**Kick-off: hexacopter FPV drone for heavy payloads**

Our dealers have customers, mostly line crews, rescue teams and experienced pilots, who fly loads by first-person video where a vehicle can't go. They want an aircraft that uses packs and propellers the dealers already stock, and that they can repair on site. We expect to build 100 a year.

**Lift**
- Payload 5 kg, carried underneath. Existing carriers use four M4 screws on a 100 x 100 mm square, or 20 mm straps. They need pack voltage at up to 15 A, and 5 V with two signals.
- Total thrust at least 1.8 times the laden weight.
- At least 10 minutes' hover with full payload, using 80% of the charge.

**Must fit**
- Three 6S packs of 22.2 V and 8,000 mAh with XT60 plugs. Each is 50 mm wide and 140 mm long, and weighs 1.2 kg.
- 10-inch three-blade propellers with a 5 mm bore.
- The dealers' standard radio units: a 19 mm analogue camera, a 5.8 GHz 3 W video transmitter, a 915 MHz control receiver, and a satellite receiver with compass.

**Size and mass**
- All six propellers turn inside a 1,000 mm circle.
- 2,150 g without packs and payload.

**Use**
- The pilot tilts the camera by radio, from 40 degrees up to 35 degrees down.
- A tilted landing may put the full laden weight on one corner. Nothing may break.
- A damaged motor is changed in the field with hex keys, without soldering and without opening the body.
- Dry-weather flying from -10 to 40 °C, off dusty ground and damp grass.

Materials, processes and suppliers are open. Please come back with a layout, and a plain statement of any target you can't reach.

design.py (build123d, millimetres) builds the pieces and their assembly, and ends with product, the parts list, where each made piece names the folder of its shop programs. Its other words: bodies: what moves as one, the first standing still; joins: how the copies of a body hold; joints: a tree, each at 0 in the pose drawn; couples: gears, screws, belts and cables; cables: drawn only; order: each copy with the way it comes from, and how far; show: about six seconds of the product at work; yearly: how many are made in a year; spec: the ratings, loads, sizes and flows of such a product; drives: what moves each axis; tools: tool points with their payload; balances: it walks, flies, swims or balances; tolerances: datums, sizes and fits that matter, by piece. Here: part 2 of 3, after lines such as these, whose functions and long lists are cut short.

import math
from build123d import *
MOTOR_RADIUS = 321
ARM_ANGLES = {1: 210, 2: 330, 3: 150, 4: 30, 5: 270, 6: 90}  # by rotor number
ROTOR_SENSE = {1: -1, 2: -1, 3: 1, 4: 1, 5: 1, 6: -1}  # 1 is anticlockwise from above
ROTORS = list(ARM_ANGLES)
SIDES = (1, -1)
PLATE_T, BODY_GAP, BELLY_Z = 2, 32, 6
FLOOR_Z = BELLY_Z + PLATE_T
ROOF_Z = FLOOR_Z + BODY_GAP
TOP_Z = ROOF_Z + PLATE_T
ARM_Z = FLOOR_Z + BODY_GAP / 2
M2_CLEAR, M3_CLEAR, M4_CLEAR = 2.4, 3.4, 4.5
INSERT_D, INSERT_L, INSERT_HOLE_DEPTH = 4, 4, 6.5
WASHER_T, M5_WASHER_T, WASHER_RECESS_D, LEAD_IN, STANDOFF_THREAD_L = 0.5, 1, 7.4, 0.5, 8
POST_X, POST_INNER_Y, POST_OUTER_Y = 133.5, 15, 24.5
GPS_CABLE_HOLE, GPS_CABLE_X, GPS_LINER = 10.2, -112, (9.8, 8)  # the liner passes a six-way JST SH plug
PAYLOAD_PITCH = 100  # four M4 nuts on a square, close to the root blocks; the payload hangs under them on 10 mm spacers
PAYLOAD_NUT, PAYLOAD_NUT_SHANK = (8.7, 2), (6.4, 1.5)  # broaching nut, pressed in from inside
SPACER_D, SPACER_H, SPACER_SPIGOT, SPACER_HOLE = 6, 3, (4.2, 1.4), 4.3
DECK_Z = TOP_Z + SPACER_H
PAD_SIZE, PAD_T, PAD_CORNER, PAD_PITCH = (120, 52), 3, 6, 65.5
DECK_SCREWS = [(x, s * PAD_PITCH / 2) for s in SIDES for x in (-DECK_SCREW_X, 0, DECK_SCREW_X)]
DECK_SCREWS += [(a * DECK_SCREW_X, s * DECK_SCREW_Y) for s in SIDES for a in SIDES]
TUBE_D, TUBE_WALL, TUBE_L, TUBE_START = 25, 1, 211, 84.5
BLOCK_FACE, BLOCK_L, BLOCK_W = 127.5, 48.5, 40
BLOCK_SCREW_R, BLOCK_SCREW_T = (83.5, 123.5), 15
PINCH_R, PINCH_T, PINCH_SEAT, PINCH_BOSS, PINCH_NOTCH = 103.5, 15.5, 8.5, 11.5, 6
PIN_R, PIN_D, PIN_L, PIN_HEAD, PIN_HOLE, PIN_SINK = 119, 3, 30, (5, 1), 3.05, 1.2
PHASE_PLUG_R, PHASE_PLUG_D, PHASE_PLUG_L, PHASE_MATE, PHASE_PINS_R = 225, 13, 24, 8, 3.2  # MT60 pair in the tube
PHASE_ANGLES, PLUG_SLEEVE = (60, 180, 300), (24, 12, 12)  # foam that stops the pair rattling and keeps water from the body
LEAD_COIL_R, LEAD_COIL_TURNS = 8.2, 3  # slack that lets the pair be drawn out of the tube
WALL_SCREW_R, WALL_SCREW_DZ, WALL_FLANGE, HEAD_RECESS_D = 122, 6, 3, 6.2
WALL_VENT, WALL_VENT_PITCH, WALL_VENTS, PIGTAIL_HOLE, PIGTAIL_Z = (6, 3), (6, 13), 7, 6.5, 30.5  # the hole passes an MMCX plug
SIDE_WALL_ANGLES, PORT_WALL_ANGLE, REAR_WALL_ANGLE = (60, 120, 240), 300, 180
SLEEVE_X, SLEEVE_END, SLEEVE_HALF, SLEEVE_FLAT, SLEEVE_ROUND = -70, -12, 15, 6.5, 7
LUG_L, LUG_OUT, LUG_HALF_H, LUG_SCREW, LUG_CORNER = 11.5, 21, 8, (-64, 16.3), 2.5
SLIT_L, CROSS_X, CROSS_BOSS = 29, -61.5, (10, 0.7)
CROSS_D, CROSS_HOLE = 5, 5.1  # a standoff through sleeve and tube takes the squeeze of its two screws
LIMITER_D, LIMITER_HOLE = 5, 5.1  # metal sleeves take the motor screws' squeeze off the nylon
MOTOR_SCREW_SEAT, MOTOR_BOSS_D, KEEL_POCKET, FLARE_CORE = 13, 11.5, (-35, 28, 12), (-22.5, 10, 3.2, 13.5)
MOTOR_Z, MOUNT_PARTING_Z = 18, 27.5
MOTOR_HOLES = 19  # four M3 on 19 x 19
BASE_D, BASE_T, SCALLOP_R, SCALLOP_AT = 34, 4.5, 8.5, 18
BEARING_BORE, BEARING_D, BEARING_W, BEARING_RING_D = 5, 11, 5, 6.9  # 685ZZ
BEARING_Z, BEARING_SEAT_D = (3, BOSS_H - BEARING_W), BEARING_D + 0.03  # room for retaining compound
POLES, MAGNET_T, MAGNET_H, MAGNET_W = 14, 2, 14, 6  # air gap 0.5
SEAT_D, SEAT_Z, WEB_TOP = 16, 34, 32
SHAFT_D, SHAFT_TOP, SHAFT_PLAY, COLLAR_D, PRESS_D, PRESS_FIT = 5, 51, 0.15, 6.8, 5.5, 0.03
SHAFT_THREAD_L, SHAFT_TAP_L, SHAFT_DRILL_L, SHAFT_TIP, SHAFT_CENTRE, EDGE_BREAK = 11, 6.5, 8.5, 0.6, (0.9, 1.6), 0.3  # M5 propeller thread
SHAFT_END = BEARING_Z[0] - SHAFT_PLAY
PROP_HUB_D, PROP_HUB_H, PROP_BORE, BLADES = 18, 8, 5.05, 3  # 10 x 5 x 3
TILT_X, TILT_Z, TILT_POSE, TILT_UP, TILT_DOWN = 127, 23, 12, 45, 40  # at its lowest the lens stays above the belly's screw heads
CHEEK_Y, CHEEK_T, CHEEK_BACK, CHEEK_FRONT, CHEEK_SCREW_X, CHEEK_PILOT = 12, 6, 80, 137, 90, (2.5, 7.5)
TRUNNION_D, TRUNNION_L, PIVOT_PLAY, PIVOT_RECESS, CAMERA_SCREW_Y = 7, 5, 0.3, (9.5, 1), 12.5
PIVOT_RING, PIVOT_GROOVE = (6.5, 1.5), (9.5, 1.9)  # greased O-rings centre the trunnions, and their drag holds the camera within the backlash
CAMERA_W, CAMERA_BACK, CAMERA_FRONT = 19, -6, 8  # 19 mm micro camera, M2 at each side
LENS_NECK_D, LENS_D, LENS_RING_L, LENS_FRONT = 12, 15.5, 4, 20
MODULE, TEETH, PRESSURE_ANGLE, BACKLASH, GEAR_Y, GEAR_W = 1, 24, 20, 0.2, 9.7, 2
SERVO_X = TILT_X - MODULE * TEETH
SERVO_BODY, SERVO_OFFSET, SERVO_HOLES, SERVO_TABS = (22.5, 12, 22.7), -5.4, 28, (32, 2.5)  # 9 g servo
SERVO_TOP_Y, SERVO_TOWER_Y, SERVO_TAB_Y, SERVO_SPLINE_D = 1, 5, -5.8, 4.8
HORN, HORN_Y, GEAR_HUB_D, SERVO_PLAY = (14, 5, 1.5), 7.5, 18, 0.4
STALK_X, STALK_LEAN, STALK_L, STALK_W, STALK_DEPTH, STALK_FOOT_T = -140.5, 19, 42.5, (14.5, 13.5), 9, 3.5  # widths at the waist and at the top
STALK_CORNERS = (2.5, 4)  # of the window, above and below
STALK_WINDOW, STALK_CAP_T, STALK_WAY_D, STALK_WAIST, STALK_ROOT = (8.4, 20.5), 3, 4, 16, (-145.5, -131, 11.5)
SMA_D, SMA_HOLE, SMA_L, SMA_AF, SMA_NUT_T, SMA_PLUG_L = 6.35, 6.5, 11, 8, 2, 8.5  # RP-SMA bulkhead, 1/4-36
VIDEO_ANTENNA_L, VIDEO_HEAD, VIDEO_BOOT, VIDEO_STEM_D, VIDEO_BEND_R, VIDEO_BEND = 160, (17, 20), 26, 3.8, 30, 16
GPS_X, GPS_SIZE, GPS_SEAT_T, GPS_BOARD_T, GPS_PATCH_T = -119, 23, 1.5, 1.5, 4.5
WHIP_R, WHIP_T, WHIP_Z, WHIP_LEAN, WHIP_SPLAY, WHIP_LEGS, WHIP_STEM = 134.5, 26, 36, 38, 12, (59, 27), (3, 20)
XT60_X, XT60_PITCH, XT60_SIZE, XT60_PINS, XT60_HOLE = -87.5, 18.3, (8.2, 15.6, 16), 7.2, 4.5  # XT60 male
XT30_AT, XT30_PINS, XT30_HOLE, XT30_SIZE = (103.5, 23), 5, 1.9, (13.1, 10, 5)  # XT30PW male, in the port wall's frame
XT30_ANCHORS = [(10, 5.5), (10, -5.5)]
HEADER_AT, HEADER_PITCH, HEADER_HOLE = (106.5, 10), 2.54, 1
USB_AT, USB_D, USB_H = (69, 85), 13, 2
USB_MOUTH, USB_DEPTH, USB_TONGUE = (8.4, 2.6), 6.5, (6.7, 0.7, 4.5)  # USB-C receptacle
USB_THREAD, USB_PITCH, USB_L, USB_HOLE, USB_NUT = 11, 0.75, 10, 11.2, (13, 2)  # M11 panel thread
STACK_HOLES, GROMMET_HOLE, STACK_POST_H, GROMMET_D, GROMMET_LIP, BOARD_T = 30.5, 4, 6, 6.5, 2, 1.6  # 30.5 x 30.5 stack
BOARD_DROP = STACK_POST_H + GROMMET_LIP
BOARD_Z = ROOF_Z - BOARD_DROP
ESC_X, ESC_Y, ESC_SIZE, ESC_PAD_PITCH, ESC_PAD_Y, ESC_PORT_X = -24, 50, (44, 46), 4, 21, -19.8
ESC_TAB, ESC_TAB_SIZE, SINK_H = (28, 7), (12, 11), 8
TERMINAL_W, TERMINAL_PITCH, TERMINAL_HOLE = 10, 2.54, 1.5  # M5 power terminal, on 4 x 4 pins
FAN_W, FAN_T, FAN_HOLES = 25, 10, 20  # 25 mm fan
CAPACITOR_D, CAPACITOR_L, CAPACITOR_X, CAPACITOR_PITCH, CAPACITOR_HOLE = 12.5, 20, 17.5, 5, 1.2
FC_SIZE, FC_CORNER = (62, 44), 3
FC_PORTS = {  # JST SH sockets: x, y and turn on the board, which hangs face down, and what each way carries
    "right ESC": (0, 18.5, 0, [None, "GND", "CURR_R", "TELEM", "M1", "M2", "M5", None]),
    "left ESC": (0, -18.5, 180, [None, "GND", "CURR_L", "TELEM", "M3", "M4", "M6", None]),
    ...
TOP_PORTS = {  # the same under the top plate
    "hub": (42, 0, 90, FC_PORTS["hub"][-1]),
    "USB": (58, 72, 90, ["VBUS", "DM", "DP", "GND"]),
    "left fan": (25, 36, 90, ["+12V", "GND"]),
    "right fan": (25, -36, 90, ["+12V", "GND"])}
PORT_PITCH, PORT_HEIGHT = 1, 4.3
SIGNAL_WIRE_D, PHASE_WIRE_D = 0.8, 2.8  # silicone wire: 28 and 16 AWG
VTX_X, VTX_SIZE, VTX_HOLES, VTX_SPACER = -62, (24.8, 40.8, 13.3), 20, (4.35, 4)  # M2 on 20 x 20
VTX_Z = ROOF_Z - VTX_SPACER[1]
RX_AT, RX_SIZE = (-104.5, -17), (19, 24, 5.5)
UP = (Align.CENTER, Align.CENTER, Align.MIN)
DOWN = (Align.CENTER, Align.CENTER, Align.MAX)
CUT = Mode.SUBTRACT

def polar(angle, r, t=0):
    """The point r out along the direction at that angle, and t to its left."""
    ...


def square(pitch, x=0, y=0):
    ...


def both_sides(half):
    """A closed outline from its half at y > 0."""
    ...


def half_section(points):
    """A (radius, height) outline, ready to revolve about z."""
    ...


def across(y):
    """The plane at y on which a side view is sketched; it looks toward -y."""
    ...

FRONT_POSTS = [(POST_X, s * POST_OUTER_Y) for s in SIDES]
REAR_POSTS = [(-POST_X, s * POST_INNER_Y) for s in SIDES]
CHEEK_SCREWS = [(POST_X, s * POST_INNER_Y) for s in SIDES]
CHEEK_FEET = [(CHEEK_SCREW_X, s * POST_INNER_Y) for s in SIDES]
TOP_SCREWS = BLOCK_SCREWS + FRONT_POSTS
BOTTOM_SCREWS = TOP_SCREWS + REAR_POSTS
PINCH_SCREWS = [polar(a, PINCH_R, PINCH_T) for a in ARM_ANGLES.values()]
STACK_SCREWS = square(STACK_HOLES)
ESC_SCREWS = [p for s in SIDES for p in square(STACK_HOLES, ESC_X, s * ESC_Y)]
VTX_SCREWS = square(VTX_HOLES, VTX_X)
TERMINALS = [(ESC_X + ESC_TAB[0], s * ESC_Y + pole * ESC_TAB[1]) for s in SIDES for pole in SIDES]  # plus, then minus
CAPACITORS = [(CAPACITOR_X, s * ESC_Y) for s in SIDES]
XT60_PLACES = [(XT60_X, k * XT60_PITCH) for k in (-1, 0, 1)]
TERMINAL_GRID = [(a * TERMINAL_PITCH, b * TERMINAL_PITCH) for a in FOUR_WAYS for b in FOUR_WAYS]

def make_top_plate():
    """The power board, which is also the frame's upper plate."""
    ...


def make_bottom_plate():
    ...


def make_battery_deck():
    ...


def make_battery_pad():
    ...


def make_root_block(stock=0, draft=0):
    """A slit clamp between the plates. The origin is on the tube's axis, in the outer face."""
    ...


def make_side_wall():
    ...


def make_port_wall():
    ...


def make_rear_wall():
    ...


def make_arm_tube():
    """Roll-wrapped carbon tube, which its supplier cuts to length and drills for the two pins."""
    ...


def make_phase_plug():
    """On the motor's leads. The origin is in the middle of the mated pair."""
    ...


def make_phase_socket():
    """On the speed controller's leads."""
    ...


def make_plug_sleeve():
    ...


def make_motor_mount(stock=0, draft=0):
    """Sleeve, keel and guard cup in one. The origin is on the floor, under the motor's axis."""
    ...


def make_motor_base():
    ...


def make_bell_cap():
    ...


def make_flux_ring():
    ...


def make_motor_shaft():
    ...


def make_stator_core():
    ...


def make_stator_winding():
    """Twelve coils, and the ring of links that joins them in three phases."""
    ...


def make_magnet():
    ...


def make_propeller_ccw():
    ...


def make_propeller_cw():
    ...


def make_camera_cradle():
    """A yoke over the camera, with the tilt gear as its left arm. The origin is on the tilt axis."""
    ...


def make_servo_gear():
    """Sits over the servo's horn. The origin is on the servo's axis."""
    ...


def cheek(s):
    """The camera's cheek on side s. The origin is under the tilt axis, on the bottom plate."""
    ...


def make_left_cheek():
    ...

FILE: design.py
def make_right_cheek():
    """Carries the servo as well, so that one piece sets the gears' centres."""
    middle = (SERVO_X + SERVO_OFFSET - TILT_X, TILT_Z - FLOOR_Z)
    with BuildPart() as plate:
        add(cheek(-1))
        with BuildSketch(across(SERVO_TAB_Y)):
            with Locations(middle):
                RectangleRounded(SERVO_TABS[0] + 0.6, SERVO_BODY[1] - 2, 1)
        extrude(amount=CHEEK_Y + SERVO_TAB_Y)
        with BuildSketch(across(SERVO_TAB_Y)):  # open above: the servo drops in, with its lead outside the cheek
            with Locations((middle[0], middle[1] - (SERVO_BODY[1] + SERVO_PLAY) / 2)):
                Rectangle(SERVO_BODY[0] + SERVO_PLAY, BODY_GAP, align=(Align.CENTER, Align.MIN))
        extrude(amount=CHEEK_Y + CHEEK_T, mode=CUT)
        with BuildSketch(across(SERVO_TAB_Y)):
            with Locations(middle), GridLocations(SERVO_HOLES, 0, 2, 1):
                Circle(0.85)
        extrude(amount=8, mode=CUT)
    return plate.part


def make_camera():
    with BuildPart() as camera:
        with BuildSketch(Plane.YZ.offset(CAMERA_BACK)):
            RectangleRounded(CAMERA_W, CAMERA_W, 2)
        extrude(amount=CAMERA_FRONT - CAMERA_BACK)
        chamfer(camera.edges().group_by(Axis.X)[-1], 1.5)
        ring, neck, rim = LENS_FRONT - LENS_RING_L, LENS_NECK_D / 2, LENS_D / 2
        with BuildSketch():
            Polygon((CAMERA_FRONT, 0), (CAMERA_FRONT, neck + 0.7), (CAMERA_FRONT + 2, neck + 0.7), (CAMERA_FRONT + 2, neck), (ring - 1, neck),
                    (ring, rim), (LENS_FRONT - 0.5, rim), (LENS_FRONT, rim - 0.5), (LENS_FRONT, neck), (LENS_FRONT - 0.8, 4), (LENS_FRONT, 0), align=None)
        revolve(axis=Axis.X)
        for s in SIDES:
            with Locations(Plane((0, s * CAMERA_W / 2, 0), z_dir=(0, s, 0))):
                Hole(1, 4)
    return camera.part


def make_servo_case():
    """The origin is on the output's axis."""
    with BuildPart() as case:
        with BuildSketch(across(SERVO_TOP_Y)):
            with Locations((SERVO_OFFSET, 0)):
                RectangleRounded(*SERVO_BODY[:2], 0.8)
        extrude(amount=SERVO_BODY[2])
        with BuildSketch(across(SERVO_TAB_Y)):
            with Locations((SERVO_OFFSET, 0)):
                RectangleRounded(SERVO_TABS[0], SERVO_BODY[1] - 0.4, 1)
                with GridLocations(SERVO_HOLES, 0, 2, 1):
                    Circle(M2_CLEAR / 2, mode=CUT)
        extrude(amount=-SERVO_TABS[1])
        with BuildSketch(across(SERVO_TOWER_Y)):
            Circle(5.7)
            with Locations((-6, 0)):
                Circle(2.8)
            Circle(SERVO_SPLINE_D / 2 + 0.05, mode=CUT)
        extrude(amount=SERVO_TOWER_Y - SERVO_TOP_Y)
    return case.part


def make_servo_horn():
    with BuildPart() as horn:
        with BuildSketch(across(HORN_Y)):
            Circle(SERVO_SPLINE_D / 2)
        extrude(amount=HORN_Y - SERVO_TOP_Y)
        with BuildSketch(across(HORN_Y)):
            SlotOverall(*HORN[:2], rotation=90)
        extrude(amount=-HORN[2])
        with Locations(Plane((0, HORN_Y + HORN[2], 0), z_dir=(0, 1, 0))):
            Hole(1, 6.5)
    return horn.part


# ================================================================ aerials and sockets
STALK_AXIS = Plane((0, 0, 0), x_dir=(math.cos(math.radians(STALK_LEAN)), 0, math.sin(math.radians(STALK_LEAN))),
                   z_dir=(-math.sin(math.radians(STALK_LEAN)), 0, math.cos(math.radians(STALK_LEAN))))


def make_antenna_stalk():
    """The video antenna's mast, with the satellite module's seat on its foot. The origin is where its axis meets the top plate."""
    back, front, root_half = STALK_ROOT[0] - STALK_X, STALK_ROOT[1] - STALK_X, STALK_ROOT[2]
    ears, seat = [(x - STALK_X, y) for x, y in REAR_POSTS], (GPS_X - STALK_X, 0)
    with BuildPart() as stalk:
        with BuildSketch() as foot:
            Polygon(*both_sides([(back, STALK_W[0] / 2), (ears[0][0] - 3.5, POST_INNER_Y + 3.5), (ears[0][0] + 2.8, POST_INNER_Y + 3.5)]), align=None)
            fillet(foot.vertices(), 2)
        extrude(amount=STALK_FOOT_T)
        with BuildSketch():
            with Locations(seat):
                RectangleRounded(GPS_SIZE + 1.5, GPS_SIZE + 1.5, 2)
        extrude(amount=GPS_SEAT_T)
        with BuildSketch(Plane.XY.offset(STALK_FOOT_T)) as root:
            Polygon(*both_sides([(back + 0.3, STALK_W[0] / 2 - 0.3), (front - 9, root_half), (front, root_half)]), align=None)
            fillet(root.vertices().group_by(Axis.X)[-1], 1)
        for along, width in zip((STALK_WAIST, STALK_L), STALK_W):
            with BuildSketch(STALK_AXIS.offset(along)) as section:
                Polygon(*both_sides([(-STALK_DEPTH / 2, width / 2 - 0.8), (0.8 - STALK_DEPTH / 2, width / 2), (STALK_DEPTH / 2, width / 2)]), align=None)
                fillet(section.vertices().group_by(Axis.X)[-1], 1)
        loft(ruled=True)
        with BuildSketch(Plane(STALK_AXIS.offset(STALK_L - STALK_CAP_T - SMA_NUT_T).origin, x_dir=(0, 1, 0), z_dir=STALK_AXIS.x_dir)) as window:
            Rectangle(*STALK_WINDOW, align=(Align.CENTER, Align.MAX))
            for end, radius in zip((-1, 0), STALK_CORNERS):
                fillet(window.vertices().group_by(Axis.Y)[end], radius)
        extrude(amount=STALK_DEPTH, both=True, mode=CUT)
        extrude(STALK_AXIS.offset(STALK_L - STALK_CAP_T) * hexagon(STALK_WINDOW[0]), -SMA_NUT_T - STALK_CORNERS[0], mode=CUT)  # holds the socket against turning
        with Locations(STALK_AXIS.offset(STALK_L - STALK_CAP_T)):
            Cylinder(SMA_HOLE / 2, STALK_CAP_T, align=UP, mode=CUT)
            Cylinder(STALK_WAY_D / 2, STALK_L + 2, align=DOWN, mode=CUT)
        with Locations(*ears):
            Hole(M3_CLEAR / 2)
        with Locations((GPS_CABLE_X - STALK_X, 0, GPS_SEAT_T)):  # lines the plate's cable hole
            Cylinder(GPS_LINER[0] / 2, GPS_SEAT_T + PLATE_T, align=DOWN)
            Cylinder(GPS_LINER[1] / 2, GPS_SEAT_T + PLATE_T, align=DOWN, mode=CUT)
    return stalk.part


def hexagon(across_flats):
    with BuildSketch() as flats:
        RegularPolygon(across_flats / 2, 6, major_radius=False)
    return flats.sketch


def make_sma_socket():
    with BuildPart() as socket:
        extrude(hexagon(SMA_AF), -SMA_NUT_T)
        revolve(half_section([(0, -7), (1.6, -7), (1.6, -2), (SMA_D / 2, -2), (SMA_D / 2, SMA_L), (2.3, SMA_L), (2.3, SMA_L - 2), (0, SMA_L - 2)]), Axis.Z)
    return socket.part


def make_panel_nut(d, flats, height):
    with BuildPart() as nut:
        extrude(hexagon(flats), height)
        Hole(d / 2)
    return nut.part


def make_antenna_plug():
    with BuildPart() as plug:
        extrude(hexagon(SMA_AF), SMA_PLUG_L)
        Cylinder(3, 11, align=UP)
        Cylinder(SMA_D / 2, SMA_PLUG_L - 1.5, align=UP, mode=CUT)
    return plug.part


def make_video_antenna():
    """Its semi-rigid stem is bent aft above the boot."""
    head, stem, knee = VIDEO_HEAD[0] / 2, VIDEO_STEM_D / 2, (-VIDEO_BEND_R, 0, VIDEO_BOOT)
    tip = VIDEO_ANTENNA_L - VIDEO_BOOT - VIDEO_BEND_R * math.radians(VIDEO_BEND)
    neck = tip - VIDEO_HEAD[1]
    with BuildPart() as mast:
        revolve(half_section([(0, 0), (stem, 0), (stem, neck - 4), (3, neck), (head, neck), (head, tip), (0, tip)]), Axis.Z)
        fillet(mast.edges().filter_by(GeomType.CIRCLE).sort_by(SortBy.RADIUS)[-2:], 2.5)
    with BuildPart() as antenna:
        revolve(half_section([(0, 11), (3, 11), (stem, VIDEO_BOOT), (0, VIDEO_BOOT)]), Axis.Z)
        revolve(antenna.faces().sort_by(Axis.Z)[-1], Axis(knee, (0, -1, 0)), VIDEO_BEND)
        with Locations(Pos(*knee) * Rot(0, -VIDEO_BEND, 0) * Pos(VIDEO_BEND_R, 0, 0)):
            add(mast.part)
    return antenna.part


def make_control_antenna():
    """A T dipole. The origin is its junction, and its stem points to -x."""
    with BuildPart() as antenna:
        Sphere(3)
        with Locations(Plane.YZ):
            Cylinder(WHIP_STEM[0] / 2, WHIP_STEM[1], align=DOWN)
        for turn, leg in zip(((0, WHIP_SPLAY, 0), (180 - WHIP_LEAN / 2, 0, 0)), WHIP_LEGS):
            with BuildSketch(Plane.XZ.rotated(turn)):
                Polygon((0, 0), (2, 0), (2, 8), (0.9, 10), (0.9, leg - 15), (1.6, leg - 13), (1.6, leg - 1), (0.8, leg), (0, leg), align=None)
            revolve(axis=Axis((0, 0, 0), Plane.XZ.rotated(turn).y_dir))
    return antenna.part


def make_gps_board():
    with BuildPart() as board:
        with BuildSketch():
            RectangleRounded(GPS_SIZE, GPS_SIZE, 2)
        extrude(amount=GPS_BOARD_T)
    return board.part


def make_gps_patch():
    with BuildPart() as patch:
        with BuildSketch():
            RectangleRounded(GPS_SIZE, GPS_SIZE, 3)
        extrude(amount=GPS_PATCH_T - 0.1)
        with BuildSketch():
            RectangleRounded(GPS_SIZE - 3, GPS_SIZE - 3, 1)
        extrude(amount=GPS_PATCH_T)
        with Locations((0, 0, GPS_PATCH_T)):
            Cone(1.4, 0.6, 0.5, align=UP)
    return patch.part


def keyed_outline(width, length, key):
    """The outline of an XT plug, whose minus end is chamfered."""
    with BuildSketch() as outline:
        Rectangle(width, length)
        chamfer(outline.vertices().group_by(Axis.Y)[0], key)
    return outline.sketch


def make_battery_plug():
    width, length, height = XT60_SIZE
    with BuildPart() as plug:
        extrude(keyed_outline(width, length, 2.6), height)
        extrude(Pos(0, 0, height) * keyed_outline(width - 1.6, length - 1.6, 2.1), -8, mode=CUT)
        with GridLocations(width, 0, 2, 1), Locations((0, 1, 2)):  # finger grips
            Box(0.8, 8, 6, align=UP, mode=CUT)
        with GridLocations(0, XT60_PINS, 1, 2):
            Cylinder(1.75, height - 1, align=UP)
            Cylinder(XT60_HOLE / 2 - 0.1, PLATE_T + 1.5, align=DOWN)
    return plug.part


def angled_socket(size, pins, hole, neck):
    """A board socket that hangs under the top plate and opens toward +x. The origin is between its solder pins."""
    length, width, height = size
    with BuildPart() as socket:
        with Locations((neck, 0, 0)):
            Box(length - neck, width, height, align=(Align.MIN, Align.CENTER, Align.MAX))
        with Locations((length, 0, -height / 2)):
            Box(length / 2, width - 1.6, height - 1.6, align=(Align.MAX, Align.CENTER, Align.CENTER), mode=CUT)
        with GridLocations(0, pins, 1, 2):
            with Locations((0, 0, -height / 2 - hole / 2)):
                Cylinder(hole / 2 - 0.1, height / 2 + hole / 2 + PLATE_T + 0.6, align=UP)
            with Locations(Plane.YZ.shift_origin((0, 0, -height / 2))):
                Cylinder(hole / 2 - 0.15, length - 1, align=UP)
    return socket.part


def make_payload_socket():
    with BuildPart() as socket:
        add(angled_socket(XT30_SIZE, XT30_PINS, XT30_HOLE, 4.1))
        with Locations(*XT30_ANCHORS):
            Box(2, 1.4, 2, align=DOWN)
            Cylinder(HEADER_HOLE / 2 - 0.1, PLATE_T + 0.6, align=UP)
    return socket.part


def make_power_terminal():
    """Hangs under the top plate, and is as high as the speed controller's spacers."""
    with BuildPart() as terminal:
        Box(TERMINAL_W, TERMINAL_W, BOARD_DROP, align=DOWN)
        Hole(2.5)
        with Locations(*TERMINAL_GRID):
            Cylinder(TERMINAL_HOLE / 2 - 0.1, PLATE_T - 0.2, align=UP)
        Box(TERMINAL_W, TERMINAL_W, 1, align=DOWN)
    return terminal.part


def make_payload_header():
    with BuildPart() as header:
        with Locations((1.5, 0, 0)):
            Box(8.5, 4 * HEADER_PITCH, HEADER_PITCH, align=(Align.MIN, Align.CENTER, Align.MAX))
        with GridLocations(0, HEADER_PITCH, 1, 4):
            with Locations((0, 0, -HEADER_PITCH / 2)):
                Box(2, 0.6, 0.6, align=(Align.MIN, Align.CENTER, Align.MIN))
                Cylinder(HEADER_HOLE / 2 - 0.1, HEADER_PITCH / 2 + PLATE_T + 0.6, align=UP)
            with Locations((10, 0, -HEADER_PITCH / 2)):
                Box(10, 1, 1, mode=CUT)
    return header.part


def make_usb_socket():
    with BuildPart() as socket:
        Cylinder(USB_D / 2, USB_H, align=UP)
        Cylinder(USB_THREAD / 2, USB_L, align=DOWN)
        with BuildSketch(Plane.XY.offset(USB_H)):
            SlotOverall(*USB_MOUTH)
        extrude(amount=-USB_DEPTH, mode=CUT)
        with Locations((0, 0, USB_H - USB_DEPTH)):
            Box(*USB_TONGUE, align=UP)
    return socket.part

def make_usb_cap():
    with BuildPart() as cap:
        with BuildSketch():
            Circle(USB_D / 2)
            with Locations(polar(65, USB_D / 2 + 1)):
                RectangleRounded(6, 5, 1.5, rotation=65)
            with Locations(polar(250, USB_D / 2 + 2)):
                SlotOverall(8, 3, rotation=70)
        extrude(amount=2)
        with BuildSketch():
            SlotOverall(*USB_MOUTH)
        extrude(amount=-1.4)
    return cap.part


# ================================================================ electronics
def make_flight_controller():
    with BuildPart() as board:
        with BuildSketch():
            RectangleRounded(*FC_SIZE, FC_CORNER)
            with Locations(*square(STACK_HOLES)):
                Circle(GROMMET_HOLE / 2, mode=CUT)
        extrude(amount=BOARD_T)
    return board.part


def make_speed_controller():
    """A four-channel board: bolted battery tabs at +x, six phase pads along each side, transistors below and a finned sink above."""
    with BuildPart() as esc:
        with BuildSketch():
            RectangleRounded(*ESC_SIZE, 3)
            with Locations(*[(ESC_TAB[0], s * ESC_TAB[1]) for s in SIDES]):
                with Locations((-1, 0)):
                    RectangleRounded(ESC_TAB_SIZE[0] + 2, ESC_TAB_SIZE[1], 1)
                Circle(2.65, mode=CUT)
            with Locations(*square(STACK_HOLES)):
                Circle(M3_CLEAR / 2, mode=CUT)
        extrude(amount=BOARD_T)
        with GridLocations(6, 6.5, 4, 6):
            Box(5, 5.5, 1, align=DOWN)
        with Locations((0, 0, BOARD_T)):
            with GridLocations(ESC_PAD_PITCH, 2 * ESC_PAD_Y, 6, 2):
                Box(3, 3.6, 0.3, align=UP)
            Box(20, 34, 2.5, align=UP)
            Box(32, 24, 2.5, align=UP)
            with GridLocations(0, 2.8, 1, 9):
                Box(32, 1, SINK_H, align=UP)
            with GridLocations(FAN_HOLES, FAN_HOLES, 2, 2):
                Cylinder(2.2, SINK_H, align=UP)
            with Locations((ESC_PORT_X, 0)):
                Box(4.2, 10, 3, align=UP)
        with Locations(*[(*p, BOARD_T + SINK_H) for p in square(FAN_HOLES)]):
            Cylinder(1, SINK_H - 2, align=DOWN, mode=CUT)
    return esc.part


def make_cooling_fan():
    """It blows down onto the sink on which it stands."""
    with BuildPart() as fan:
        with BuildSketch():
            RectangleRounded(FAN_W, FAN_W, 2.5)
            Circle(FAN_W / 2 - 0.7, mode=CUT)
            with Locations(*square(FAN_HOLES)):
                Circle(M2_CLEAR / 2, mode=CUT)
        extrude(amount=FAN_T)
        Cylinder(6, FAN_T - 0.5, align=UP)
        for turn in (0, 90):
            Box(FAN_W - 1, 1.5, 1, rotation=(0, 0, turn), align=UP)
        with Locations((0, 0, FAN_T / 2 + 0.5)), PolarLocations(8.2, 7):
            Box(6, 0.6, 7, rotation=(40, 0, 0))
    return fan.part


def make_capacitor():
    """It hangs under the top plate, beside a speed controller's terminals."""
    with BuildPart() as capacitor:
        Cylinder(CAPACITOR_D / 2, CAPACITOR_L, align=DOWN)
        fillet(capacitor.edges().filter_by(GeomType.CIRCLE), 0.8)
        with GridLocations(0, CAPACITOR_PITCH, 1, 2):
            Cylinder(CAPACITOR_HOLE / 2 - 0.1, PLATE_T + 0.4, align=UP)
    return capacitor.part


def make_video_transmitter():
    width, length, height = VTX_SIZE
    with BuildPart() as vtx:
        with BuildSketch():
            RectangleRounded(width, length, 2)
            with Locations(*square(VTX_HOLES)):
                Circle(M2_CLEAR / 2, mode=CUT)
        extrude(amount=height)
        with Locations((0, 0, height)):
            with GridLocations(3, length, 5, 2):
                Box(1.6, 18, 6, align=DOWN, mode=CUT)
            Cylinder(10, 4, align=DOWN, mode=CUT)
        with Locations((0, 0, height - 4)):  # the fan
            Cylinder(4, 3.5, align=UP)
            with PolarLocations(6, 7):
                Box(6.5, 0.8, 3, rotation=(0, 0, 25), align=UP)
        with Locations(Plane((-width / 2, 0, VTX_Z - PIGTAIL_Z), z_dir=(-1, 0, 0))):  # MMCX socket
            Cylinder(1.8, 2, align=UP)
    return vtx.part


def make_receiver():
    with BuildPart() as receiver:
        Box(*RX_SIZE, align=UP)
        fillet(receiver.edges().filter_by(Axis.Y), 1.2)
    return receiver.part


# ================================================================ standard parts
def socket_screw(d, length, head_d, head_h, key, button):
    with BuildPart() as screw:
        with BuildSketch(Plane.XZ):
            with BuildLine():
                rim, crown = (head_d / 2, head_h * (0.15 if button else 0.9)), (head_d * (0.24 if button else 0.46), head_h)
                Polyline(crown, (0, head_h), (0, -length), (d * 0.38, -length), (d / 2, d * 0.12 - length), (d / 2, 0), (head_d / 2, 0), rim)
                RadiusArc(rim, crown, -head_d / 2)
            make_face()
        revolve(axis=Axis.Z)
        extrude(Pos(0, 0, head_h) * hexagon(key), -0.6 * head_h, mode=CUT)
    return screw.part


def make_button_screw(d, length):
    return socket_screw(d, length, *{3: (5.7, 1.65, 2), 5: (9.5, 2.75, 3)}[d], True)


def make_cap_screw(d, length):
    return socket_screw(d, length, {2: 3.8, 3: 5.5}[d], d, {2: 1.5, 3: 2.5}[d], False)


def make_tapping_screw():
    with BuildPart() as screw:
        revolve(half_section([(0, -9.5), (0.2, -9.5), (1.1, -7.7), (1.1, 0), (2.1, 0), (2.1, 1.1), (1.4, 1.8), (0, 1.8)]), Axis.Z)
    return screw.part


def make_lock_nut(d):
    flats, hex_h, height = {3: (5.5, 2.4, 4), 5: (8, 4.7, 6.2)}[d]
    with BuildPart() as nut:
        extrude(hexagon(flats), hex_h)
        with Locations((0, 0, hex_h)):
            Cone(0.47 * flats, 0.4 * flats, height - hex_h, align=UP)
        Hole(d / 2)
    return nut.part


def make_ring(bore, outside, height, align=UP):
    """Washers, inserts, bearing rings and plain spacers."""
    with BuildPart() as ring:
        Cylinder(outside / 2, height, align=align)
        Hole(bore / 2)
    return ring.part


def make_o_ring(bore, cord):
    with BuildPart() as ring:
        Torus((bore + cord) / 2, cord / 2)
    return ring.part


def make_payload_nut():
    with BuildPart() as nut:
        Cylinder(PAYLOAD_NUT[0] / 2, PAYLOAD_NUT[1], align=UP)
        Cylinder(PAYLOAD_NUT_SHANK[0] / 2, PAYLOAD_NUT_SHANK[1], align=DOWN)
        Hole(2)
    return nut.part


def make_tube_pin():
    with BuildPart() as pin:
        Cylinder(PIN_D / 2, PIN_L, align=DOWN)
        chamfer(pin.edges().sort_by(Axis.Z)[0], EDGE_BREAK)
        Cylinder(PIN_HEAD[0] / 2, PIN_HEAD[1], align=UP)
    return pin.part


def make_post():
    half = [(0, STANDOFF_THREAD_L), (1.5, STANDOFF_THREAD_L), (1.5, 0), (2.75, 0), (2.75, 5), (2.25, 6)]
    with BuildPart() as post:
        revolve(half_section(half + [(r, BODY_GAP - z) for r, z in reversed(half)]), Axis.Z)
    return post.part


def make_cross_pin():
    half = [(0, STANDOFF_THREAD_L), (1.5, STANDOFF_THREAD_L), (1.5, 0), (CROSS_D / 2 - EDGE_BREAK, 0), (CROSS_D / 2, EDGE_BREAK)]
    with BuildPart() as pin:
        revolve(half_section(half + [(r, 2 * SLEEVE_HALF - z) for r, z in reversed(half)]), Axis.Z)
    return pin.part


def make_deck_spacer():
    with BuildPart() as spacer:
        Cylinder(SPACER_D / 2, SPACER_H, align=UP)
        Cylinder(SPACER_SPIGOT[0] / 2, SPACER_SPIGOT[1], align=DOWN)
        Hole(1.5)
    return spacer.part


def make_stack_post():
    with BuildPart() as post:
        extrude(hexagon(5.5), STACK_POST_H)
        Hole(1.5)
    return post.part


def make_grommet():
    lip, neck = GROMMET_D / 2, GROMMET_HOLE / 2
    with BuildPart() as grommet:
        revolve(half_section([(1.5, -GROMMET_LIP), (lip, -GROMMET_LIP), (lip, 0), (neck, 0), (neck, BOARD_T), (lip - 0.6, BOARD_T),
                              (lip - 1, BOARD_T + GROMMET_LIP), (1.5, BOARD_T + GROMMET_LIP)]), Axis.Z)
    return grommet.part


# ================================================================ places
FLIP = Rot(180, 0, 0)
TO_LEFT = Rot(-90, 0, 0)  # turns a screw's head toward +y
ARMS = [Rot(0, 0, ARM_ANGLES[n]) for n in ROTORS]
MOUNTS = [arm * Pos(MOTOR_RADIUS, 0, 0) for arm in ARMS]
MOTORS = [mount * Pos(0, 0, MOTOR_Z) for mount in MOUNTS]
PROP_SEATS = {n: motor * Pos(0, 0, SEAT_Z) for n, motor in zip(ROTORS, MOTORS)}
CAMERA_PLACE = Pos(TILT_X, 0, TILT_Z) * Rot(0, TILT_POSE, 0)
SERVO_PLACE = Pos(SERVO_X, 0, TILT_Z)
HORN_PLACE = SERVO_PLACE * Rot(0, 180 / TEETH - TILT_POSE, 0)
STALK_TOP = Pos(STALK_X, 0, TOP_Z) * Rot(0, -STALK_LEAN, 0) * Pos(0, 0, STALK_L)
PORT_WALL = Rot(0, 0, PORT_WALL_ANGLE)
WHIP_ARMS = ((1, -1), (3, 1))  # rotor number, and the side of its block that faces aft
WHIPS = [Rot(0, 0, ARM_ANGLES[n]) * Pos(WHIP_R, s * WHIP_T, WHIP_Z) * Rot(WHIP_LEAN, 0, 0) for n, s in WHIP_ARMS]
FC_PLACE = Pos(0, 0, BOARD_Z) * FLIP
ESCS = [Pos(ESC_X, s * ESC_Y, BOARD_Z) * FLIP for s in SIDES]
FANS = [place * Pos(0, 0, BOARD_T + SINK_H) for place in ESCS]
PHASE_PLUGS = [arm * Pos(PHASE_PLUG_R, 0, ARM_Z) for arm in ARMS]
MOTOR_SEATS = [mount * Pos(*p, MOTOR_SCREW_SEAT) for mount in MOUNTS for p in square(MOTOR_HOLES)]
CROSS_ENDS = [Pos(CROSS_X, 0, ARM_Z) * turn * Pos(0, 0, SLEEVE_HALF) for turn in (Rot(), FLIP)]
WALL_ANGLES = (*SIDE_WALL_ANGLES, PORT_WALL_ANGLE, REAR_WALL_ANGLE)
PLATE_INSERTS = [Pos(r, s * BLOCK_SCREW_T, z) * turn for z, turn in ((ROOF_Z, Rot()), (FLOOR_Z, FLIP)) for r in BLOCK_SCREW_R for s in SIDES]
WALL_INSERTS = [Pos(WALL_SCREW_R, s * BLOCK_W / 2, ARM_Z + z * WALL_SCREW_DZ) * Rot(-s * 90, 0, 0) for s in SIDES for z in SIDES]
BLOCK_INSERTS = PLATE_INSERTS + [Pos(PINCH_R, PINCH_T, FLOOR_Z) * FLIP] + WALL_INSERTS
WALL_SCREWS = [Rot(0, 0, a - s * 30) * Pos(WALL_SCREW_R, s * (BLOCK_W / 2 + WALL_FLANGE), ARM_Z + z * WALL_SCREW_DZ) * Rot(-s * 90, 0, 0)
               for a in WALL_ANGLES for s in SIDES for z in SIDES]

if __name__ == "__main__":
    pad, block, side_wall, tube, mount = make_battery_pad(), make_root_block(), make_side_wall(), make_arm_tube(), make_motor_mount()
    base, cap, ring, shaft = make_motor_base(), make_bell_cap(), make_flux_ring(), make_motor_shaft()
    core, winding, magnet, prop_ccw, prop_cw = make_stator_core(), make_stator_winding(), make_magnet(), make_propeller_ccw(), make_propeller_cw()
    inner_ring, outer_ring = make_ring(BEARING_BORE, BEARING_RING_D, BEARING_W), make_ring(BEARING_RING_D + 0.1, BEARING_D, BEARING_W)
    m3 = {length: make_button_screw(3, length) for length in (6, 8, 10, 12, 16, 20, 25)}
    m2 = {length: make_cap_screw(2, length) for length in (6, 8, 14, 16)}
    insert, washer, m5_washer = make_ring(3, INSERT_D, INSERT_L, DOWN), make_ring(3.2, 7, WASHER_T), make_ring(5.3, 10, M5_WASHER_T)
    nut, prop_nut, pin, tapping_screw = make_lock_nut(3), make_lock_nut(5), make_tube_pin(), make_tapping_screw()
    post, cross_pin, spacer, stack_post, grommet = make_post(), make_cross_pin(), make_deck_spacer(), make_stack_post(), make_grommet()
    esc, capacitor, whip = make_speed_controller(), make_capacitor(), make_control_antenna()
    battery_plug, terminal, terminal_screw, fan = make_battery_plug(), make_power_terminal(), make_button_screw(5, 8), make_cooling_fan()
    phase_plug, phase_socket, plug_sleeve = make_phase_plug(), make_phase_socket(), make_plug_sleeve()
    limiter, payload_nut, pivot_ring = make_ring(3.2, LIMITER_D, MOTOR_Z - MOTOR_SCREW_SEAT), make_payload_nut(), make_o_ring(*PIVOT_RING)
    esc_spacer, vtx_spacer = make_ring(3, SPACER_D, BOARD_DROP), make_ring(2, *VTX_SPACER)
    assembly = Compound(children=[
        Pos(0, 0, BELLY_Z) * make_bottom_plate(),  # Bottom plate-1
        *[Pos(*p, FLOOR_Z) * payload_nut for p in square(PAYLOAD_PITCH)],  # Payload nut
        Pos(0, 0, ROOF_Z) * make_top_plate(),  # Top plate-1
        Pos(0, 0, DECK_Z) * make_battery_deck(),  # Battery deck-1
        *[Pos(0, k * PAD_PITCH, DECK_Z + PLATE_T) * pad for k in (-1, 0, 1)],  # Battery pad
        *[Pos(*p, TOP_Z) * spacer for p in DECK_SCREWS],  # Deck spacer
        *[Pos(*p, DECK_Z + PLATE_T) * m3[6] for p in DECK_SCREWS],  # Deck screw
        *[Pos(*p, TOP_Z) * m3[8] for p in TOP_SCREWS],  # Top screw
        *[Pos(*p, BELLY_Z) * FLIP * m3[8] for p in BOTTOM_SCREWS],  # Bottom screw
        *[Pos(*p, FLOOR_Z) * post for p in FRONT_POSTS + REAR_POSTS],  # Post
        *[Rot(0, 0, a) * Pos(0, 0, ARM_Z) * side_wall for a in SIDE_WALL_ANGLES],  # Side wall
        PORT_WALL * Pos(0, 0, ARM_Z) * make_port_wall(),  # Port wall-1
        Rot(0, 0, REAR_WALL_ANGLE) * Pos(0, 0, ARM_Z) * make_rear_wall(),  # Rear wall-1
        *[place * m3[8] for place in WALL_SCREWS],  # Wall screw

        *[arm * Pos(BLOCK_FACE, 0, ARM_Z) * block for arm in ARMS],  # Root block
        *[arm * place * insert for arm in ARMS for place in BLOCK_INSERTS],  # Block insert
        *[Pos(*p, ARM_Z + PINCH_SEAT) * washer for p in PINCH_SCREWS],  # Root washer
        *[Pos(*p, ARM_Z + PINCH_SEAT + WASHER_T) * m3[25] for p in PINCH_SCREWS],  # Root pinch screw
        *[arm * Pos(PIN_R, 0, FLOOR_Z + PIN_SINK) * FLIP * pin for arm in ARMS],  # Tube pin
        *[arm * Pos(TUBE_START, 0, ARM_Z) * tube for arm in ARMS],  # Arm tube
        *[place * phase_socket for place in PHASE_PLUGS],  # Phase socket
        *[place * phase_plug for place in PHASE_PLUGS],  # Phase plug
        *[place * plug_sleeve for place in PHASE_PLUGS],  # Plug sleeve
        *[place * mount for place in MOUNTS],  # Motor mount
        *[place * Pos(*LUG_SCREW, ARM_Z - LUG_HALF_H) * FLIP * insert for place in MOUNTS],  # Lug insert
        *[place * Pos(*LUG_SCREW, ARM_Z + LUG_HALF_H) * washer for place in MOUNTS],  # Lug washer
        *[place * Pos(*LUG_SCREW, ARM_Z + LUG_HALF_H + WASHER_T) * m3[16] for place in MOUNTS],  # Mount pinch screw
        *[place * Pos(CROSS_X, 0, ARM_Z - SLEEVE_HALF) * cross_pin for place in MOUNTS],  # Cross pin
        *[place * end * washer for place in MOUNTS for end in CROSS_ENDS],  # Cross pin washer
        *[place * end * Pos(0, 0, WASHER_T) * m3[6] for place in MOUNTS for end in CROSS_ENDS],  # Cross pin screw
        *[seat * limiter for seat in MOTOR_SEATS],  # Compression sleeve
        *[seat * FLIP * washer for seat in MOTOR_SEATS],  # Motor washer
        *[seat * FLIP * Pos(0, 0, WASHER_T) * m3[10] for seat in MOTOR_SEATS],  # Motor screw

        *[motor * base for motor in MOTORS],  # Motor base
        *[motor * core for motor in MOTORS],  # Stator core
        *[motor * winding for motor in MOTORS],  # Stator winding
        *[motor * Pos(0, 0, z) * outer_ring for motor in MOTORS for z in BEARING_Z],  # Bearing outer ring
        *[motor * Pos(0, 0, z) * inner_ring for motor in MOTORS for z in BEARING_Z],  # Bearing inner ring
        *[motor * shaft for motor in MOTORS],  # Motor shaft
        *[motor * cap for motor in MOTORS],  # Bell cap
        *[motor * ring for motor in MOTORS],  # Flux ring
        *[motor * Rot(0, 0, k * 360 / POLES) * magnet for motor in MOTORS for k in range(0, POLES, 2)],  # North magnet
        *[motor * Rot(0, 0, k * 360 / POLES) * magnet for motor in MOTORS for k in range(1, POLES, 2)],  # South magnet
        *[motor * Pos(0, 0, SHAFT_END - WASHER_T) * washer for motor in MOTORS],  # Shaft washer
        *[motor * Pos(0, 0, SHAFT_END - WASHER_T) * FLIP * m3[6] for motor in MOTORS],  # Shaft screw
        *[PROP_SEATS[n] * prop_ccw for n in ROTORS if ROTOR_SENSE[n] > 0],  # Propeller CCW
        *[PROP_SEATS[n] * prop_cw for n in ROTORS if ROTOR_SENSE[n] < 0],  # Propeller CW
        *[PROP_SEATS[n] * Pos(0, 0, PROP_HUB_H) * m5_washer for n in ROTORS],  # Propeller washer
        *[PROP_SEATS[n] * Pos(0, 0, PROP_HUB_H + M5_WASHER_T) * prop_nut for n in ROTORS],  # Propeller nut

        Pos(TILT_X, 0, FLOOR_Z) * make_left_cheek(),  # Left cheek-1
        Pos(TILT_X, 0, FLOOR_Z) * make_right_cheek(),  # Right cheek-1
        *[Pos(*p, BELLY_Z) * FLIP * m3[8] for p in CHEEK_SCREWS + CHEEK_FEET],  # Cheek screw
        *[Pos(*p, TOP_Z) * m3[8] for p in CHEEK_SCREWS],  # Cheek screw
        *[Pos(TILT_X, s * (CHEEK_Y + PIVOT_GROOVE[1] - PIVOT_RING[1] / 2), TILT_Z) * TO_LEFT * pivot_ring for s in SIDES],  # Pivot ring
        CAMERA_PLACE * make_camera_cradle(),  # Camera cradle-1
        CAMERA_PLACE * make_camera(),  # Camera-1
        *[CAMERA_PLACE * Pos(0, s * CAMERA_SCREW_Y, 0) * Rot(-s * 90, 0, 0) * m2[6] for s in SIDES],  # Camera screw
        SERVO_PLACE * make_servo_case(),  # Servo case-1
        HORN_PLACE * make_servo_horn(),  # Servo horn-1
        HORN_PLACE * make_servo_gear(),  # Servo gear-1
        HORN_PLACE * Pos(0, GEAR_Y + GEAR_W, 0) * TO_LEFT * m2[8],  # Horn screw-1
        *[SERVO_PLACE * Pos(SERVO_OFFSET + s * SERVO_HOLES / 2, SERVO_TAB_Y + SERVO_TABS[1], 0) * TO_LEFT * tapping_screw for s in SIDES],  # Servo screw

        Pos(STALK_X, 0, TOP_Z) * make_antenna_stalk(),  # Antenna stalk-1
        *[Pos(*p, TOP_Z + STALK_FOOT_T) * m3[12] for p in REAR_POSTS],  # Stalk screw
        STALK_TOP * Pos(0, 0, -STALK_CAP_T) * make_sma_socket(),  # SMA socket-1
        STALK_TOP * make_panel_nut(SMA_D, SMA_AF, SMA_NUT_T),  # SMA nut-1
        STALK_TOP * Pos(0, 0, SMA_NUT_T) * make_antenna_plug(),  # Antenna plug-1
        STALK_TOP * Pos(0, 0, SMA_NUT_T) * make_video_antenna(),  # Video antenna-1
        Pos(GPS_X, 0, TOP_Z + GPS_SEAT_T) * make_gps_board(),  # GPS board-1
        Pos(GPS_X, 0, TOP_Z + GPS_SEAT_T + GPS_BOARD_T) * make_gps_patch(),  # GPS patch-1
        *[place * whip for place in WHIPS],  # Control antenna
        *[Pos(*p, TOP_Z) * battery_plug for p in XT60_PLACES],  # Battery plug
        PORT_WALL * Pos(*XT30_AT, ROOF_Z) * make_payload_socket(),  # Payload socket-1
        PORT_WALL * Pos(*HEADER_AT, ROOF_Z) * make_payload_header(),  # Payload header-1
        Pos(*USB_AT, TOP_Z) * make_usb_socket(),  # USB socket-1
        Pos(*USB_AT, ROOF_Z - USB_NUT[1]) * Rot(0, 0, 30) * make_panel_nut(USB_THREAD, *USB_NUT),  # USB nut-1
        Pos(*USB_AT, TOP_Z + USB_H) * make_usb_cap(),  # USB cap-1

        FC_PLACE * make_flight_controller(),  # Flight controller-1
        *[Pos(*p, TOP_Z) * m3[20] for p in STACK_SCREWS],  # Stack screw
        *[Pos(*p, ROOF_Z) * FLIP * stack_post for p in STACK_SCREWS],  # Stack post
        *[Pos(*p, BOARD_Z) * FLIP * grommet for p in STACK_SCREWS],  # Grommet
        *[Pos(*p, BOARD_Z - BOARD_T - GROMMET_LIP) * FLIP * nut for p in STACK_SCREWS],  # Stack nut
        *[place * esc for place in ESCS],  # Speed controller
        *[Pos(*p, BOARD_Z) * esc_spacer for p in ESC_SCREWS],  # ESC spacer
        *[Pos(*p, BOARD_Z - BOARD_T) * FLIP * m3[6] for p in ESC_SCREWS],  # ESC screw
        *[Pos(*p, ROOF_Z) * terminal for p in TERMINALS],  # Power terminal
        *[Pos(*p, BOARD_Z - BOARD_T) * FLIP * m5_washer for p in TERMINALS],  # Terminal washer
        *[Pos(*p, BOARD_Z - BOARD_T - M5_WASHER_T) * FLIP * terminal_screw for p in TERMINALS],  # Terminal screw
        *[Pos(*p, ROOF_Z) * capacitor for p in CAPACITORS],  # Capacitor
        *[place * fan for place in FANS],  # Cooling fan
        *[place * Pos(*p, FAN_T) * m2[14] for place in FANS for p in square(FAN_HOLES)],  # Fan screw
        Pos(VTX_X, 0, VTX_Z) * FLIP * make_video_transmitter(),  # Video transmitter-1
        *[Pos(*p, VTX_Z) * vtx_spacer for p in VTX_SCREWS],  # Transmitter spacer
        *[Pos(*p, VTX_Z - VTX_SIZE[2]) * FLIP * m2[16] for p in VTX_SCREWS],  # Transmitter screw
        Pos(*RX_AT, ROOF_Z) * FLIP * make_receiver(),  # Receiver-1
    ])


# ================================================================ wiring
def cable(d, finish, points, start=None, end=None, first_on="frame"):
    """A cable that runs smoothly through the points."""
    p = [Vector(*point) for point in points]
    ways = [(p[min(k + 1, len(p) - 1)] - p[k]).normalized() if k == 0 else (p[k] - p[k - 1]).normalized() if k == len(p) - 1 else
            (p[k + 1] - p[k]).normalized() * (p[k] - p[k - 1]).length + (p[k] - p[k - 1]).normalized() * (p[k + 1] - p[k]).length
            for k in range(len(p))]
    ways[0], ways[-1] = Vector(start or ways[0]), Vector(end or ways[-1])
    return {"d": d, "finish": finish, "through": [[first_on if k == 0 else "frame", [round(v, 2) for v in p[k]],
                                                   [round(v, 3) for v in ways[k].normalized()]] for k in range(len(p))]}


def in_tube(n, r, off_axis, turn):
    """A point in arm n, that far from the tube's axis and turned so far about it."""
    t, z = polar(turn, off_axis)
    return (*polar(ARM_ANGLES[n], r, t), ARM_Z + z)


def motor_lead(n, k):
    """Lead k of motor n: under the bell, through the mount and past the cross pin to its plug."""
    turn, abreast, cross_r = PHASE_ANGLES[k], (3, -3, 0)[k], MOTOR_RADIUS + CROSS_X
    run = [(*polar(ARM_ANGLES[n], MOTOR_RADIUS - inward, abreast), MOTOR_Z + z) for inward, z in ((12, 4.2), (22, 3.8))]
    run += [in_tube(n, r, LEAD_COIL_R, turn) for r in (cross_r + 12, cross_r - 3)]
    return cable(PHASE_WIRE_D, "black rubber", [*run, in_tube(n, PHASE_PLUG_R + PHASE_PLUG_L / 2, PHASE_PINS_R, turn)], end=heading(ARM_ANGLES[n] + 180))


def controller_lead(n, k):
    """The same phase from its socket on: coiled loosely in the tube, past the root pin, and along the speed controller's edge onto its pad."""
    side, fore = 1 if ARM_ANGLES[n] < 180 else -1, -1 if n in (1, 3) else 1
    turn, tail, steps = PHASE_ANGLES[k], PHASE_PLUG_R - PHASE_PLUG_L / 2, 6 * LEAD_COIL_TURNS + 6
    run = [in_tube(n, tail, PHASE_PINS_R, turn)]
    for u in (step / steps for step in range(2, steps + 1)):
        off_axis = LEAD_COIL_R - (LEAD_COIL_R - PHASE_PINS_R) * max(1 - 3 * u, 0) ** 2
        run.append(in_tube(n, tail + (PIN_R - tail) * u, off_axis, turn + 360 * LEAD_COIL_TURNS * (3 - 2 * u) * u * u))
    lane = side * (ESC_Y + ESC_PAD_Y if n in (5, 6) else ESC_Y - ESC_PAD_Y)
    pad_x, pad_z = ESC_X + fore * (2.5 - k) * ESC_PAD_PITCH, BOARD_Z - BOARD_T - 0.3 - PHASE_WIRE_D / 2
    z = pad_z - 1 - 3.2 * k
    if n in (5, 6):
        run += [(4, side * (TUBE_START + 10), z), (2, side * (TUBE_START - 6), z), (pad_x + 7 + 2.5 * k, lane, z)]
    else:
        run += [(*polar(ARM_ANGLES[n], r), z) for r in (TUBE_START + 10, BLOCK_FACE - BLOCK_L - 4)]
        run += [(fore * 48, lane, z), (pad_x + fore * (7 + 2.5 * k), lane, z)]
    return cable(PHASE_WIRE_D, "black rubber", [*run, (pad_x, lane, pad_z)], heading(ARM_ANGLES[n] + 180), (-fore, 0, 0.2 + 0.7 * k))


def harness(name, points, twist=(), **more):
    """Wires side by side that end, plugged from below, in a socket of the flight controller or the top plate. Twist is the row's direction at the first points."""
    x, y, turn, ways = (TOP_PORTS | FC_PORTS)[name]
    y, turn, z = (-y, -turn, BOARD_Z - BOARD_T) if name in FC_PORTS else (y, turn, ROOF_Z)
    points = [*points, (x, y, z - PORT_HEIGHT), (x, y, z - 0.6)]
    turns = [*twist, *[turn] * (len(points) - len(twist))]
    return [cable(SIGNAL_WIRE_D, "red rubber" if net[0] == "+" else "black rubber" if net == "GND" else "yellow rubber",
                  [Vector(p) + Vector(polar(a, (k - (len(ways) - 1) / 2) * PORT_PITCH)) for p, a in zip(points, turns)], **more)
            for k, net in enumerate(ways) if net]


def placed(place, x=0, y=0, z=0):
    return tuple((place * Pos(x, y, z)).position)


# ================================================================ product
def names(piece, count, first=1):
    return [f"{piece}-{k}" for k in range(first, first + count)]


def of_arm(piece, n, each):
    """The copies of a piece that belong to arm n."""
    return names(piece, each, (n - 1) * each + 1)

def propeller_of(n):
    same = [m for m in ROTORS if ROTOR_SENSE[m] == ROTOR_SENSE[n]]
    return f"Propeller {'CCW' if ROTOR_SENSE[n] > 0 else 'CW'}-{same.index(n) + 1}"


def put(copies, way=None, travel=20, **more):
    step = {"put": [copies] if isinstance(copies, str) else copies, **more}
    return step | {"from": [round(v, 4) for v in way], "travel": travel} if way else step


ABOVE, BELOW, LEFT, RIGHT, AHEAD = (0, 0, 1), (0, 0, -1), (0, 1, 0), (0, -1, 0), (1, 0, 0)
STALK_WAY = tuple(STALK_AXIS.z_dir)


def heading(angle):
    return (*polar(angle, 1), 0)


def magnets_of(n):
    return [*of_arm("North magnet", n, POLES // 2), *of_arm("South magnet", n, POLES // 2)]


def arm_groups(n):
    """Rotor, motor, motor head and root block n, each built aside."""
    angle, inserts = ARM_ANGLES[n], of_arm("Block insert", n, len(BLOCK_INSERTS))
    bearings = list(zip(of_arm("Bearing outer ring", n, 2), of_arm("Bearing inner ring", n, 2)))
    return [
        # The finished rotor is balanced to G6.3, with epoxy putty between its magnets
        {"group": f"rotor {n}", "steps": [
            put(f"Bell cap-{n}"), put(f"Motor shaft-{n}", BELOW, 32), put(f"Flux ring-{n}", BELOW, 10), put(magnets_of(n), BELOW)]},
        {"group": f"motor {n}", "steps": [
            put(f"Motor base-{n}"), put(list(bearings[0]), BELOW, 12), put(list(bearings[1]), ABOVE, 10),
            put([f"Stator core-{n}", f"Stator winding-{n}"], ABOVE, 22), put(f"@rotor {n}", ABOVE, 28),
            put(f"Shaft washer-{n}", BELOW, 8), put(f"Shaft screw-{n}", BELOW, 12)]},
        {"group": f"head {n}", "steps": [
            put(f"Motor mount-{n}"), put(f"Lug insert-{n}", BELOW, 12), put(f"Lug washer-{n}", ABOVE, 10), put(f"Mount pinch screw-{n}", ABOVE, 25),
            put(of_arm("Compression sleeve", n, 4), ABOVE, 25), put(f"@motor {n}", ABOVE, 25),
            put(of_arm("Motor washer", n, 4), BELOW, 15), put(of_arm("Motor screw", n, 4), BELOW, 25)]},
        {"group": f"phase plug {n}", "steps": [
            put(f"Phase plug-{n}"), put(f"Plug sleeve-{n}", heading(angle + 180), 18), put(f"Phase socket-{n}", heading(angle + 180), 10)]},
        {"group": f"block {n}", "steps": [
            put(f"Root block-{n}"), put(inserts[:4], ABOVE, 8), put(inserts[4:9], BELOW, 8),
            put(inserts[9:11], heading(angle + 90), 8), put(inserts[11:], heading(angle - 90), 8),
            put(f"Root washer-{n}", ABOVE, 10), put(f"Root pinch screw-{n}", ABOVE, 35)]}]


def arm_steps(n):
    """The tube slides in over the controller's leads. The motor is plugged at its mouth, and the pair goes in ahead of the motor head."""
    outward = heading(ARM_ANGLES[n])
    return [put(f"Arm tube-{n}", outward, 50), put(f"Tube pin-{n}", BELOW, 35), put(f"@phase plug {n}", outward, 90), put(f"@head {n}", outward, 50),
            put(f"Cross pin-{n}", ABOVE, 35),
            *[put(f"Cross pin {part}-{2 * n - k}", way, 10) for k, way in enumerate((BELOW, ABOVE)) for part in ("washer", "screw")]]


def wall_steps(wall):
    k = WALLS.index(wall)
    angle = WALL_ANGLES[k]
    return [put(wall, heading(angle), 35), *[put(names("Wall screw", 2, 4 * k + 2 - s), heading(angle + s * 60), 25) for s in SIDES]]


def arm_joins(n):
    base, shaft = f"Motor base-{n}", f"Motor shaft-{n}"
    return [
        # The inserts are knurled, and melted in with a hot tip
        *[[insert, f"Root block-{n}", "press"] for insert in of_arm("Block insert", n, len(BLOCK_INSERTS))],
        [f"Lug insert-{n}", f"Motor mount-{n}", "press"],
        [f"Arm tube-{n}", f"Root block-{n}", "clamp"], [f"Arm tube-{n}", f"Motor mount-{n}", "clamp"],
        *[[ring, base, "glue"] for ring in of_arm("Bearing outer ring", n, 2)],  # retaining compound
        [f"Stator core-{n}", base, "glue"], [shaft, f"Bell cap-{n}", "press"],
        [f"Flux ring-{n}", f"Bell cap-{n}", "press"], *[[magnet, f"Flux ring-{n}", "glue"] for magnet in magnets_of(n)],
        # The plug is held by its contacts' spring, and the foam by its own; both pull out by hand
        *[[f"{piece}-{n}", f"{on}-{n}", "press"] for piece, on in (("Phase plug", "Phase socket"), ("Plug sleeve", "Phase plug"), ("Plug sleeve", "Arm tube"))],
        # Thread locker that a key undoes; the frame's screws in metal threads get it too
        [f"Shaft screw-{n}", shaft, "glue"], *[[screw, base, "glue"] for screw in of_arm("Motor screw", n, 4)]]


def tapped(d, pitch, start, end, male=False):
    return {"male": male, "d": d, "pitch": pitch, "from": list(start), "to": list(end)}


def made(folder, material, finish, **more):
    return {"folder": folder, "material": material, "finish": finish, **more}


def printed(folder, **more):
    return made(folder, "PA12", "#2b2d33 plastic", **more)


def bought(name, finish, grams, **more):
    return {"bought": name, "finish": finish, "grams": grams, **more}


def standoff(length):
    return bought(f"round aluminium standoff M3 x {length}", "black anodised", 1.3, material="aluminium 6061-T6",
                  threads=[tapped(3, 0.5, (0, 0, z), (0, 0, z + way * STANDOFF_THREAD_L)) for z, way in ((0, 1), (length, -1))])


def board_spacer(d, pitch, length, grams):
    return bought(f"surface-mount threaded spacer M{d} x {length}", "tin", grams, material="brass C360", threads=[tapped(d, pitch, (0, 0, 0), (0, 0, length))])


def black_screw(size):
    return {"bought": size, "finish": "blackened steel"}


WALLS = [*names("Side wall", len(SIDE_WALL_ANGLES)), "Port wall-1", "Rear wall-1"]
TURNING = ["Motor shaft", "Bell cap", "Flux ring", "Shaft washer", "Shaft screw", "Propeller washer", "Propeller nut"]
ON_TOP_PLATE = [*names("Deck spacer", len(DECK_SCREWS)), *names("Battery plug", 3)]
UNDER_TOP_PLATE = [*names("Power terminal", len(TERMINALS)), *names("Capacitor", 2), *names("ESC spacer", len(ESC_SCREWS)),
                   *names("Transmitter spacer", 4), "Payload socket-1", "Payload header-1"]
STATOR, SERVO, SMA = "wound motor stator 3214, 12 slots, 800 rpm/V, 22.2 V 60 A", "9 g servo 5 V, 0.18 N m", "RP-SMA bulkhead socket on an MMCX pigtail"
ANTENNA, GPS = "circularly polarised antenna 5.8 GHz, 160 mm, RP-SMA", "GNSS receiver with compass, 5 V"

product = {
    "name": "Hexacopter FPV drone",
    "yearly": 100,
    "pieces": {
        "Bottom plate": made("bottom_plate", "phenolic laminate", "#202226 plastic"),
        "Top plate": made("top_plate", "FR4", "#1d2326 plastic"),
        "Battery deck": made("battery_deck", "phenolic laminate", "#202226 plastic"),
        "Battery pad": made("battery_pad", "rubber EPDM", "#34373d plastic"),
        "Side wall": printed("side_wall"),
        "Port wall": printed("port_wall"),
        "Rear wall": printed("rear_wall"),
        "Root block": made("root_block", "PA6-GF30", "#2b2d33 plastic"),
        "Plug sleeve": made("plug_sleeve", "foam", "#3a3d42 plastic"),
        "Motor mount": made("motor_mount", "PA6-GF30", "#2b2d33 plastic"),
        "Motor base": made("motor_base", "aluminium 7075-T6", "black anodised",
                           threads=[tapped(3, 0.5, (*p, 0), (*p, BASE_T)) for p in square(MOTOR_HOLES)]),
        "Bell cap": made("bell_cap", "aluminium 7075-T6", "black anodised"),
        "Flux ring": made("flux_ring", "mild steel S235", "black paint"),
        "Motor shaft": made("motor_shaft", "stainless steel 303", "stainless steel",
                            threads=[tapped(5, 0.8, (0, 0, SHAFT_TOP), (0, 0, SHAFT_TOP - SHAFT_THREAD_L), True),
                                     tapped(3, 0.5, (0, 0, SHAFT_END), (0, 0, SHAFT_END + SHAFT_TAP_L))]),
        "Left cheek": printed("left_cheek"),
        "Right cheek": printed("right_cheek"),
        "Camera cradle": printed("camera_cradle"),
        "Servo gear": printed("servo_gear"),
        "Antenna stalk": printed("antenna_stalk"),
        "Flight controller": made("flight_controller", "FR4", "#1d2326 plastic"),

        "Arm tube": bought(f"roll-wrapped carbon tube {TUBE_D} x {TUBE_D - 2 * TUBE_WALL}, cut to {TUBE_L} and drilled", "#303236 plastic", 25, material="carbon fibre"),
        "Stator core": bought(STATOR, "#2f7d46 paint", 35, material="electrical steel M270-35A"),
        "Stator winding": bought(STATOR, "copper", 18, material="copper"),
        "North magnet": bought("arc magnet NdFeB N52SH, 14 x 6 x 2, north pole inside", "nickel", 1.3),
        "South magnet": bought("arc magnet NdFeB N52SH, 14 x 6 x 2, south pole inside", "nickel", 1.3),
        "Bearing outer ring": {"bought": "BEARING 685"},
        "Bearing inner ring": {"bought": "BEARING 685"},
        "Propeller CCW": bought("propeller 10 x 5, three blades, anticlockwise", "black plastic", 15, material="PA6-GF30"),
        "Propeller CW": bought("propeller 10 x 5, three blades, clockwise", "black plastic", 15, material="PA6-GF30"),
        "Speed controller": bought("four-channel brushless speed controller with heat sink and M5 battery tabs, 6S, 60 A a channel", "#23262b paint", 28,
                                   threads=[tapped(2, 0.4, (*p, BOARD_T + SINK_H), (*p, BOARD_T + 2)) for p in square(FAN_HOLES)]),
        "Cooling fan": bought("fan 25 x 25 x 10, 12 V 1.2 W", "black plastic", 7),
        "Capacitor": bought("low-ESR electrolytic capacitor 1000 uF 35 V", "#1c2a55 plastic", 4),
        "Video transmitter": bought("video transmitter 5.8 GHz 3 W with fan, 6 to 28 V", "#8a1f1f paint", 17.8),
        "Receiver": bought("ELRS diversity receiver 915 MHz, 5 V, on foam tape", "#1b1b1d plastic", 3),
